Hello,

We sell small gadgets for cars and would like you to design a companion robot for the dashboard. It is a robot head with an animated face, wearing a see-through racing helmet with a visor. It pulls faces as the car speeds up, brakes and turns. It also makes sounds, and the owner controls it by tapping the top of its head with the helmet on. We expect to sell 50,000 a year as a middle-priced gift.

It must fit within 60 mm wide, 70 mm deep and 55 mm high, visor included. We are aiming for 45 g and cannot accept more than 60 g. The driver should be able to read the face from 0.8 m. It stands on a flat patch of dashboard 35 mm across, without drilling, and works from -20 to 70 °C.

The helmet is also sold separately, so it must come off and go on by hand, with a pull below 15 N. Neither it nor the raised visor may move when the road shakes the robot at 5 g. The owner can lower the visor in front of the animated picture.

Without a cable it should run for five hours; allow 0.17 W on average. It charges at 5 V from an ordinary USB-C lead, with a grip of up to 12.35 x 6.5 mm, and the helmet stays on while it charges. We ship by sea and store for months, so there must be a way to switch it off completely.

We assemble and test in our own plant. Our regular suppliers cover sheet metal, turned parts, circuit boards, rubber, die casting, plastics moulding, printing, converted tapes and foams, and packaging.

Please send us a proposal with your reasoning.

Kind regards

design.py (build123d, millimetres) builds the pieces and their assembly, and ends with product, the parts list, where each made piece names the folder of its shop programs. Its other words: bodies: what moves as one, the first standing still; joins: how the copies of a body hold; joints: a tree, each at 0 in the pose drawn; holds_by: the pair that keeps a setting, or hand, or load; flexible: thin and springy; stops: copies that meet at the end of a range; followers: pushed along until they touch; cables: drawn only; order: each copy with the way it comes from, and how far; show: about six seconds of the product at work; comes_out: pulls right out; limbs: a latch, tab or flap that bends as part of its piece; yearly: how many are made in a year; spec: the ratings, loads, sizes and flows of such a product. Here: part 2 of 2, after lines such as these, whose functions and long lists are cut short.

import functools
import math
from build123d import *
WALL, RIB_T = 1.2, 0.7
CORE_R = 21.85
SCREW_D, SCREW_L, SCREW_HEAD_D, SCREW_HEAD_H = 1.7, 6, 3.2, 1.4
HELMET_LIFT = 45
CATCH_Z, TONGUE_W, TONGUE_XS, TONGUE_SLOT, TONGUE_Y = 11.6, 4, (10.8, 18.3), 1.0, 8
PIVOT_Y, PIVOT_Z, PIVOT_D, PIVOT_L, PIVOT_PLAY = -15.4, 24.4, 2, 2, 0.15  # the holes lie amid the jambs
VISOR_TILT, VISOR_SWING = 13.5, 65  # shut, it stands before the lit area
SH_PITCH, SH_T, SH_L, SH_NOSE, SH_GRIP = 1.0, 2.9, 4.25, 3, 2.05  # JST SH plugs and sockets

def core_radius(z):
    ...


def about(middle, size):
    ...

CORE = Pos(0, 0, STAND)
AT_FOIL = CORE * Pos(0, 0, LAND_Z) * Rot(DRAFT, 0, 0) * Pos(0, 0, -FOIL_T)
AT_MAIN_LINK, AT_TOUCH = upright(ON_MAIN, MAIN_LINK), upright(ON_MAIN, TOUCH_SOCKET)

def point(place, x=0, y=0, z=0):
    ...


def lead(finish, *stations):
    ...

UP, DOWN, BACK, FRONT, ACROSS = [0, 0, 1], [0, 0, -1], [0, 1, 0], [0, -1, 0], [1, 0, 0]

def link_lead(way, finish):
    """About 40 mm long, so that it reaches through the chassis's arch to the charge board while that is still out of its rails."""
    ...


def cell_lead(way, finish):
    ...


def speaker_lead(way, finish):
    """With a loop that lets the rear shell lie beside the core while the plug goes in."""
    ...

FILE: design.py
def touch_lead():
    """With slack, so that its plug lies up in the crown while the works go in."""
    start, end = point(AT_TOUCH, -SH_PITCH / 2, 0, SH_GRIP), point(AT_FOIL, 1.5, -3, 0)
    x, y, z = start
    return lead("grey", (start, BACK), ([x, y + 2.2, z + 2.2], UP), ([x - 3, y + 2.2, z + 5.5], [-1, 0, 0]), ([x - 6, y - 1, z + 6.5], FRONT), ([x - 3, y - 3.5, z + 8], ACROSS), (end, UP))


def catch(name, side):
    tip, root = TONGUE_XS
    xs, zs = sorted((side * (tip - TONGUE_SLOT / 2), side * root)), about(CATCH_Z, TONGUE_W + TONGUE_SLOT)
    at = [side * root, math.sqrt((core_radius(CATCH_Z) - WALL / 2) ** 2 - root**2), CATCH_Z]
    return {"name": name, "of": "Rear shell-1", "box": [[xs[0], TONGUE_Y, zs[0]], [xs[1], CORE_R, zs[1]]], "at": at, "axis": [0, 0, side], "range": [0, 5]}


CELL = "lithium polymer pouch cell 602025, 3.7 V, 250 mAh, high-temperature type for -20 to 80 C, with protection board and 10k NTC thermistor"
DISPLAY = "OLED display panel 0.96 inch, 128 x 64, white, SSD1306, 3.3 V, 30-way plug-in flex at 0.5 pitch, 12 long, pin 1 at the left seen from the front"
SPEAKER = "small loudspeaker 20 x 4, 8 ohm, 0.5 W"


def connector(name, grams):
    return {"bought": name, "material": "PA6", "finish": "#c9c8c4 plastic", "grams": grams}


product = {
    "name": "Car dashboard companion robot",
    "yearly": 50000,
    "pieces": {
        "Helmet": {"folder": "helmet", "material": "PC", "finish": "clear"},
        "Visor": {"folder": "visor", "material": "PC", "finish": "clear", "flexible": True},
        "Front shell": {"folder": "front_shell", "material": "PC", "finish": "clear"},
        "Rear shell": {"folder": "rear_shell", "material": "PC", "finish": "#828288 smoked translucent plastic"},
        "Bezel": {"folder": "bezel", "material": "ABS", "finish": "#5a5a5e plastic"},
        "Lens": {"folder": "lens", "material": "acrylic", "finish": "#040405 smoked gloss plastic"},
        "Chassis": {"folder": "chassis", "material": "ABS", "finish": "#a4a4aa plastic"},
        "Main board": {"folder": "main_board", "material": "FR4", "finish": "#9094a0 solder mask plastic"},
        "Charge board": {"folder": "charge_board", "material": "FR4", "finish": "#9094a0 solder mask plastic"},
        "Dust frame": {"folder": "dust_frame", "material": "foam", "finish": "black foam"},
        "Display cushion": {"folder": "dust_frame", "material": "foam", "finish": "black foam"},
        "Cell pad": {"folder": "cell_pad", "material": "foam", "finish": "grey foam"},
        "Speaker seal": {"folder": "speaker_seal", "material": "foam", "finish": "black foam"},
        "Mounting pad": {"folder": "mounting_pad", "material": "foam", "finish": "clear"},
        "Touch electrode": {"folder": "touch_electrode", "material": "copper", "finish": "tin"},
        "Display": {"bought": DISPLAY, "material": "glass", "finish": "black", "grams": 1.6},
        "Display flex": {"bought": DISPLAY, "material": "polyimide", "finish": "#4a3a22 plastic", "grams": 0.1, "flexible": True},
        "Display socket": connector("FPC socket Hirose FH12-30S-0.5SH, 30 ways", 0.35),
        "USB-C socket": {"bought": "USB-C receptacle GCT USB4125, 6 pins, 3 A", "material": "stainless steel 304", "finish": "nickel", "grams": 0.6},
        "Main link socket": connector("socket JST BM05B-SRSS-TB, 5 ways, 1 A", 0.12),
        "Charge link socket": connector("socket JST SM05B-SRSS-TB, 5 ways, 1 A", 0.12),
        "Cell socket": connector("socket JST BM03B-SRSS-TB, 3 ways, 1 A", 0.09),
        "Speaker socket": connector("socket JST BM02B-SRSS-TB, 2 ways, 1 A", 0.07),
        "Touch socket": connector("socket JST BM02B-SRSS-TB, 2 ways, 1 A", 0.07),
        "Link plug": connector("plug JST SHR-05V-S, 5 ways, 1 A", 0.06),
        "Cell plug": connector("plug JST SHR-03V-S, 3 ways, 1 A", 0.04),
        "Speaker plug": connector("plug JST SHR-02V-S, 2 ways, 1 A", 0.03),
        "Touch plug": connector("plug JST SHR-02V-S, 2 ways, 1 A", 0.03),
        "Cell": {"bought": CELL, "material": "foil pouch, lithium polymer", "finish": "silver foil", "grams": 5.2},
        "Cell protection": {"bought": CELL, "material": "circuit board under tape", "finish": "grey tape", "grams": 0.5},
        "Speaker basket": {"bought": SPEAKER, "material": "zinc steel", "finish": "zinc steel", "grams": 2.4},
        "Speaker cone": {"bought": SPEAKER, "material": "polyester film", "finish": "black", "grams": 0.08, "flexible": True},
        "Speaker rim": {"bought": SPEAKER, "material": "grey board", "finish": "grey", "grams": 0.04},
        "Speaker terminals": {"bought": SPEAKER, "material": "epoxy board with solder pads", "finish": "green", "grams": 0.01},
        "Screw": {"bought": f"TAPPING {SCREW_D}x{SCREW_L}"},
    },
    "bodies": {"core": [], "helmet": ["Helmet-1"], "visor": ["Visor-1"]},
    "joins": [
        # Each glue is a pressure-sensitive adhesive; the speaker's seal has it on both faces and is not squeezed.
        ["Lens-1", "Bezel-1", "glue"],
        ["Dust frame-1", "Bezel-1", "glue"],
        ["Display-1", "Dust frame-1", "glue"],
        ["Display cushion-1", "Display-1", "glue"],
        ["Chassis-1", "Main board-1", "snap"],
        *[[f"{name}-1", "Main board-1", "solder"] for name in ("Display socket", "Main link socket", "Touch socket")],
        *[[f"{name}-1", "Charge board-1", "solder"] for name in ("USB-C socket", "Charge link socket", "Cell socket", "Speaker socket")],
        ["Display flex-1", "Display socket-1", "press"],  # it slides in free and the socket's flap clamps it
        # The plugs are held by their contacts and a friction lock, and pull out by hand
        ["Link plug-1", "Main link socket-1", "press"],
        ["Link plug-2", "Charge link socket-1", "press"],
        *[[f"{name} plug-1", f"{name} socket-1", "press"] for name in ("Touch", "Cell", "Speaker")],
        ["Touch electrode-1", "Front shell-1", "glue"],
        ["Cell pad-1", "Chassis-1", "glue"],
        ["Cell-1", "Cell pad-1", "glue"],
        ["Cell protection-1", "Cell-1", "glue"],  # the cell's maker welds it to the tabs and tapes it down
        ["Speaker seal-1", "Rear shell-1", "glue"],
        ["Speaker rim-1", "Speaker seal-1", "glue"],
        ["Mounting pad-1", "Front shell-1", "glue"],
        ["Mounting pad-1", "Rear shell-1", "glue"],
    ],
    "joints": [
        {"name": "helmet lift", "type": "slide", "on": "core", "moves": "helmet", "at": point(CORE), "axis": UP, "range": [0, HELMET_LIFT], "comes_out": True, "holds_by": ["Rear shell-1", "Helmet-1"]},  # the two catches let go at about 7 N
        {"name": "visor", "type": "hinge", "on": "helmet", "moves": "visor", "at": point(CORE, 0, PIVOT_Y, PIVOT_Z), "axis": [1, 0, 0], "range": [0, VISOR_SWING], "holds_by": ["Visor-1", "Helmet-1"]},  # about 4 N mm in its detent, 1.3 N mm of friction elsewhere
    ],
    # Under a seated helmet each tongue stays sprung, with its ridge's lower ramp on the window's sill; it bends along its length, not at a hinge
    "limbs": [catch("left catch", 1), catch("right catch", -1)],
    "followers": [{"joint": name, "between": ["Rear shell-1", "Helmet-1"], "toward": -1} for name in ("left catch", "right catch")],
    "stops": [
        {"joint": "helmet lift", "at": 0, "between": ["Helmet-1", "Front shell-1"]},
        {"joint": "visor", "at": 0, "between": ["Visor-1", "Helmet-1"]},
        {"joint": "visor", "at": VISOR_SWING, "between": ["Visor-1", "Helmet-1"]},
    ],
    # Rails: 5 V, 0.5 A at most from the USB-C socket to the charger (0.13 A) and through a diode to the system rail; 3.7 V from the cell through the cut-off, while no cable is in.
    # The system rail, 3 to 4.9 V and 0.35 A at most, feeds the amplifier and, over the link, the regulator; that gives 3.3 V, 50 mA.
    # The button behind the pinhole cuts the cell off, for shipping or as a reset, until a cable is plugged in.
    # Link, 5 leads: system rail, ground, charge state, audio, amplifier enable. Cell, 3 leads: plus, minus, thermistor, to the charger.
    # Speaker, 2 leads, from the amplifier on the charge board. Electrode, 1 lead, to the touch detector on the main board.
    # The display's flex goes to the main board's socket; the motion sensor is on the main board. There are no motors, brakes or stop button.
    "cables": [
        *[link_lead(way, finish) for way, finish in zip(range(-2, 3), ("red", "black", "grey", "grey", "grey"))],
        *[cell_lead(way, finish) for way, finish in zip(range(-1, 2), ("red", "black", "grey"))],
        *[speaker_lead(way, finish) for way, finish in ((-1, "black"), (1, "red"))],
        touch_lead(),
    ],
    "order": [
        {"group": "main board", "steps": [
            {"put": ["Main board-1"]},
            {"put": ["Display socket-1", "Main link socket-1", "Touch socket-1"], "from": BACK, "travel": 10},
        ]},
        {"group": "charge board", "steps": [
            {"put": ["Charge board-1"]},
            {"put": ["USB-C socket-1", "Charge link socket-1", "Cell socket-1", "Speaker socket-1"], "from": UP, "travel": 10},
            {"put": ["Link plug-2"], "from": FRONT, "travel": 10},
        ]},
        {"group": "works", "steps": [
            {"put": ["Bezel-1"]},
            {"put": ["Lens-1"], "from": FRONT, "travel": 10},
            {"put": ["Dust frame-1"], "from": BACK, "travel": 10},
            {"put": ["Display-1", "Display flex-1"], "from": BACK, "travel": 10},  # the glass is seated in plain view, with its flex still straight
            {"put": ["Display cushion-1"], "from": BACK, "travel": 10},
            {"put": ["@main board"], "from": BACK, "travel": 15},  # once it is screwed down, the flex is folded into its socket
            {"put": ["Screw-1", "Screw-2"], "from": BACK, "travel": 15},
            {"put": ["Link plug-1"], "from": BACK, "travel": 10},
            {"put": ["Chassis-1"], "from": BACK, "travel": 15},  # the link's leads enter its arch, which is open below
            {"put": ["@charge board"], "from": BACK, "travel": 15},
        ]},
        {"group": "back", "steps": [
            {"put": ["Rear shell-1"]},
            {"put": ["Speaker seal-1"], "from": FRONT, "travel": 25},
            {"put": ["Speaker basket-1", "Speaker cone-1", "Speaker rim-1", "Speaker terminals-1"], "from": FRONT, "travel": 25},
        ]},
        {"group": "helmet", "steps": [{"put": ["Helmet-1"]}, {"put": ["Visor-1"], "from": FRONT, "travel": 15}]},
        {"put": ["Front shell-1"]},
        {"put": ["Touch electrode-1"], "path": [[0, 0, -3], [0, 15, 0]]},
        {"put": ["@works"], "from": BACK, "travel": 25},
        {"put": ["Touch plug-1"], "from": BACK, "travel": 30},
        {"put": ["Cell pad-1"], "from": BACK, "travel": 25},
        {"put": ["Cell-1", "Cell protection-1"], "path": [[0, 0.5, 1], [0, 25, 0]]},
        {"put": ["Cell plug-1", "Speaker plug-1"], "path": [[0, 0, 4], [0, 15, 0]]},
        {"put": ["@back"], "from": BACK, "travel": 25},
        {"put": ["Screw-3", "Screw-4", "Screw-5", "Screw-6"], "from": BACK, "travel": 30},
        {"put": ["Mounting pad-1"], "from": DOWN, "travel": 10},
        {"put": ["@helmet"], "from": UP, "travel": HELMET_LIFT + 5},
    ],
    "show": [
        {"light": True, "seconds": 1},
        {"move": {"visor": VISOR_SWING}, "seconds": 1.2},
        {"move": {"visor": 0}, "seconds": 1.2},
        {"move": {"helmet lift": HELMET_LIFT}, "seconds": 1.4},
        {"move": {"helmet lift": 0}, "seconds": 1.4},
    ],
    "spec": {"grams": 45, "volts": 5, "watts": 0.17, "run_hours": 5, "use": "vehicle", "celsius": [-20, 70]},
}
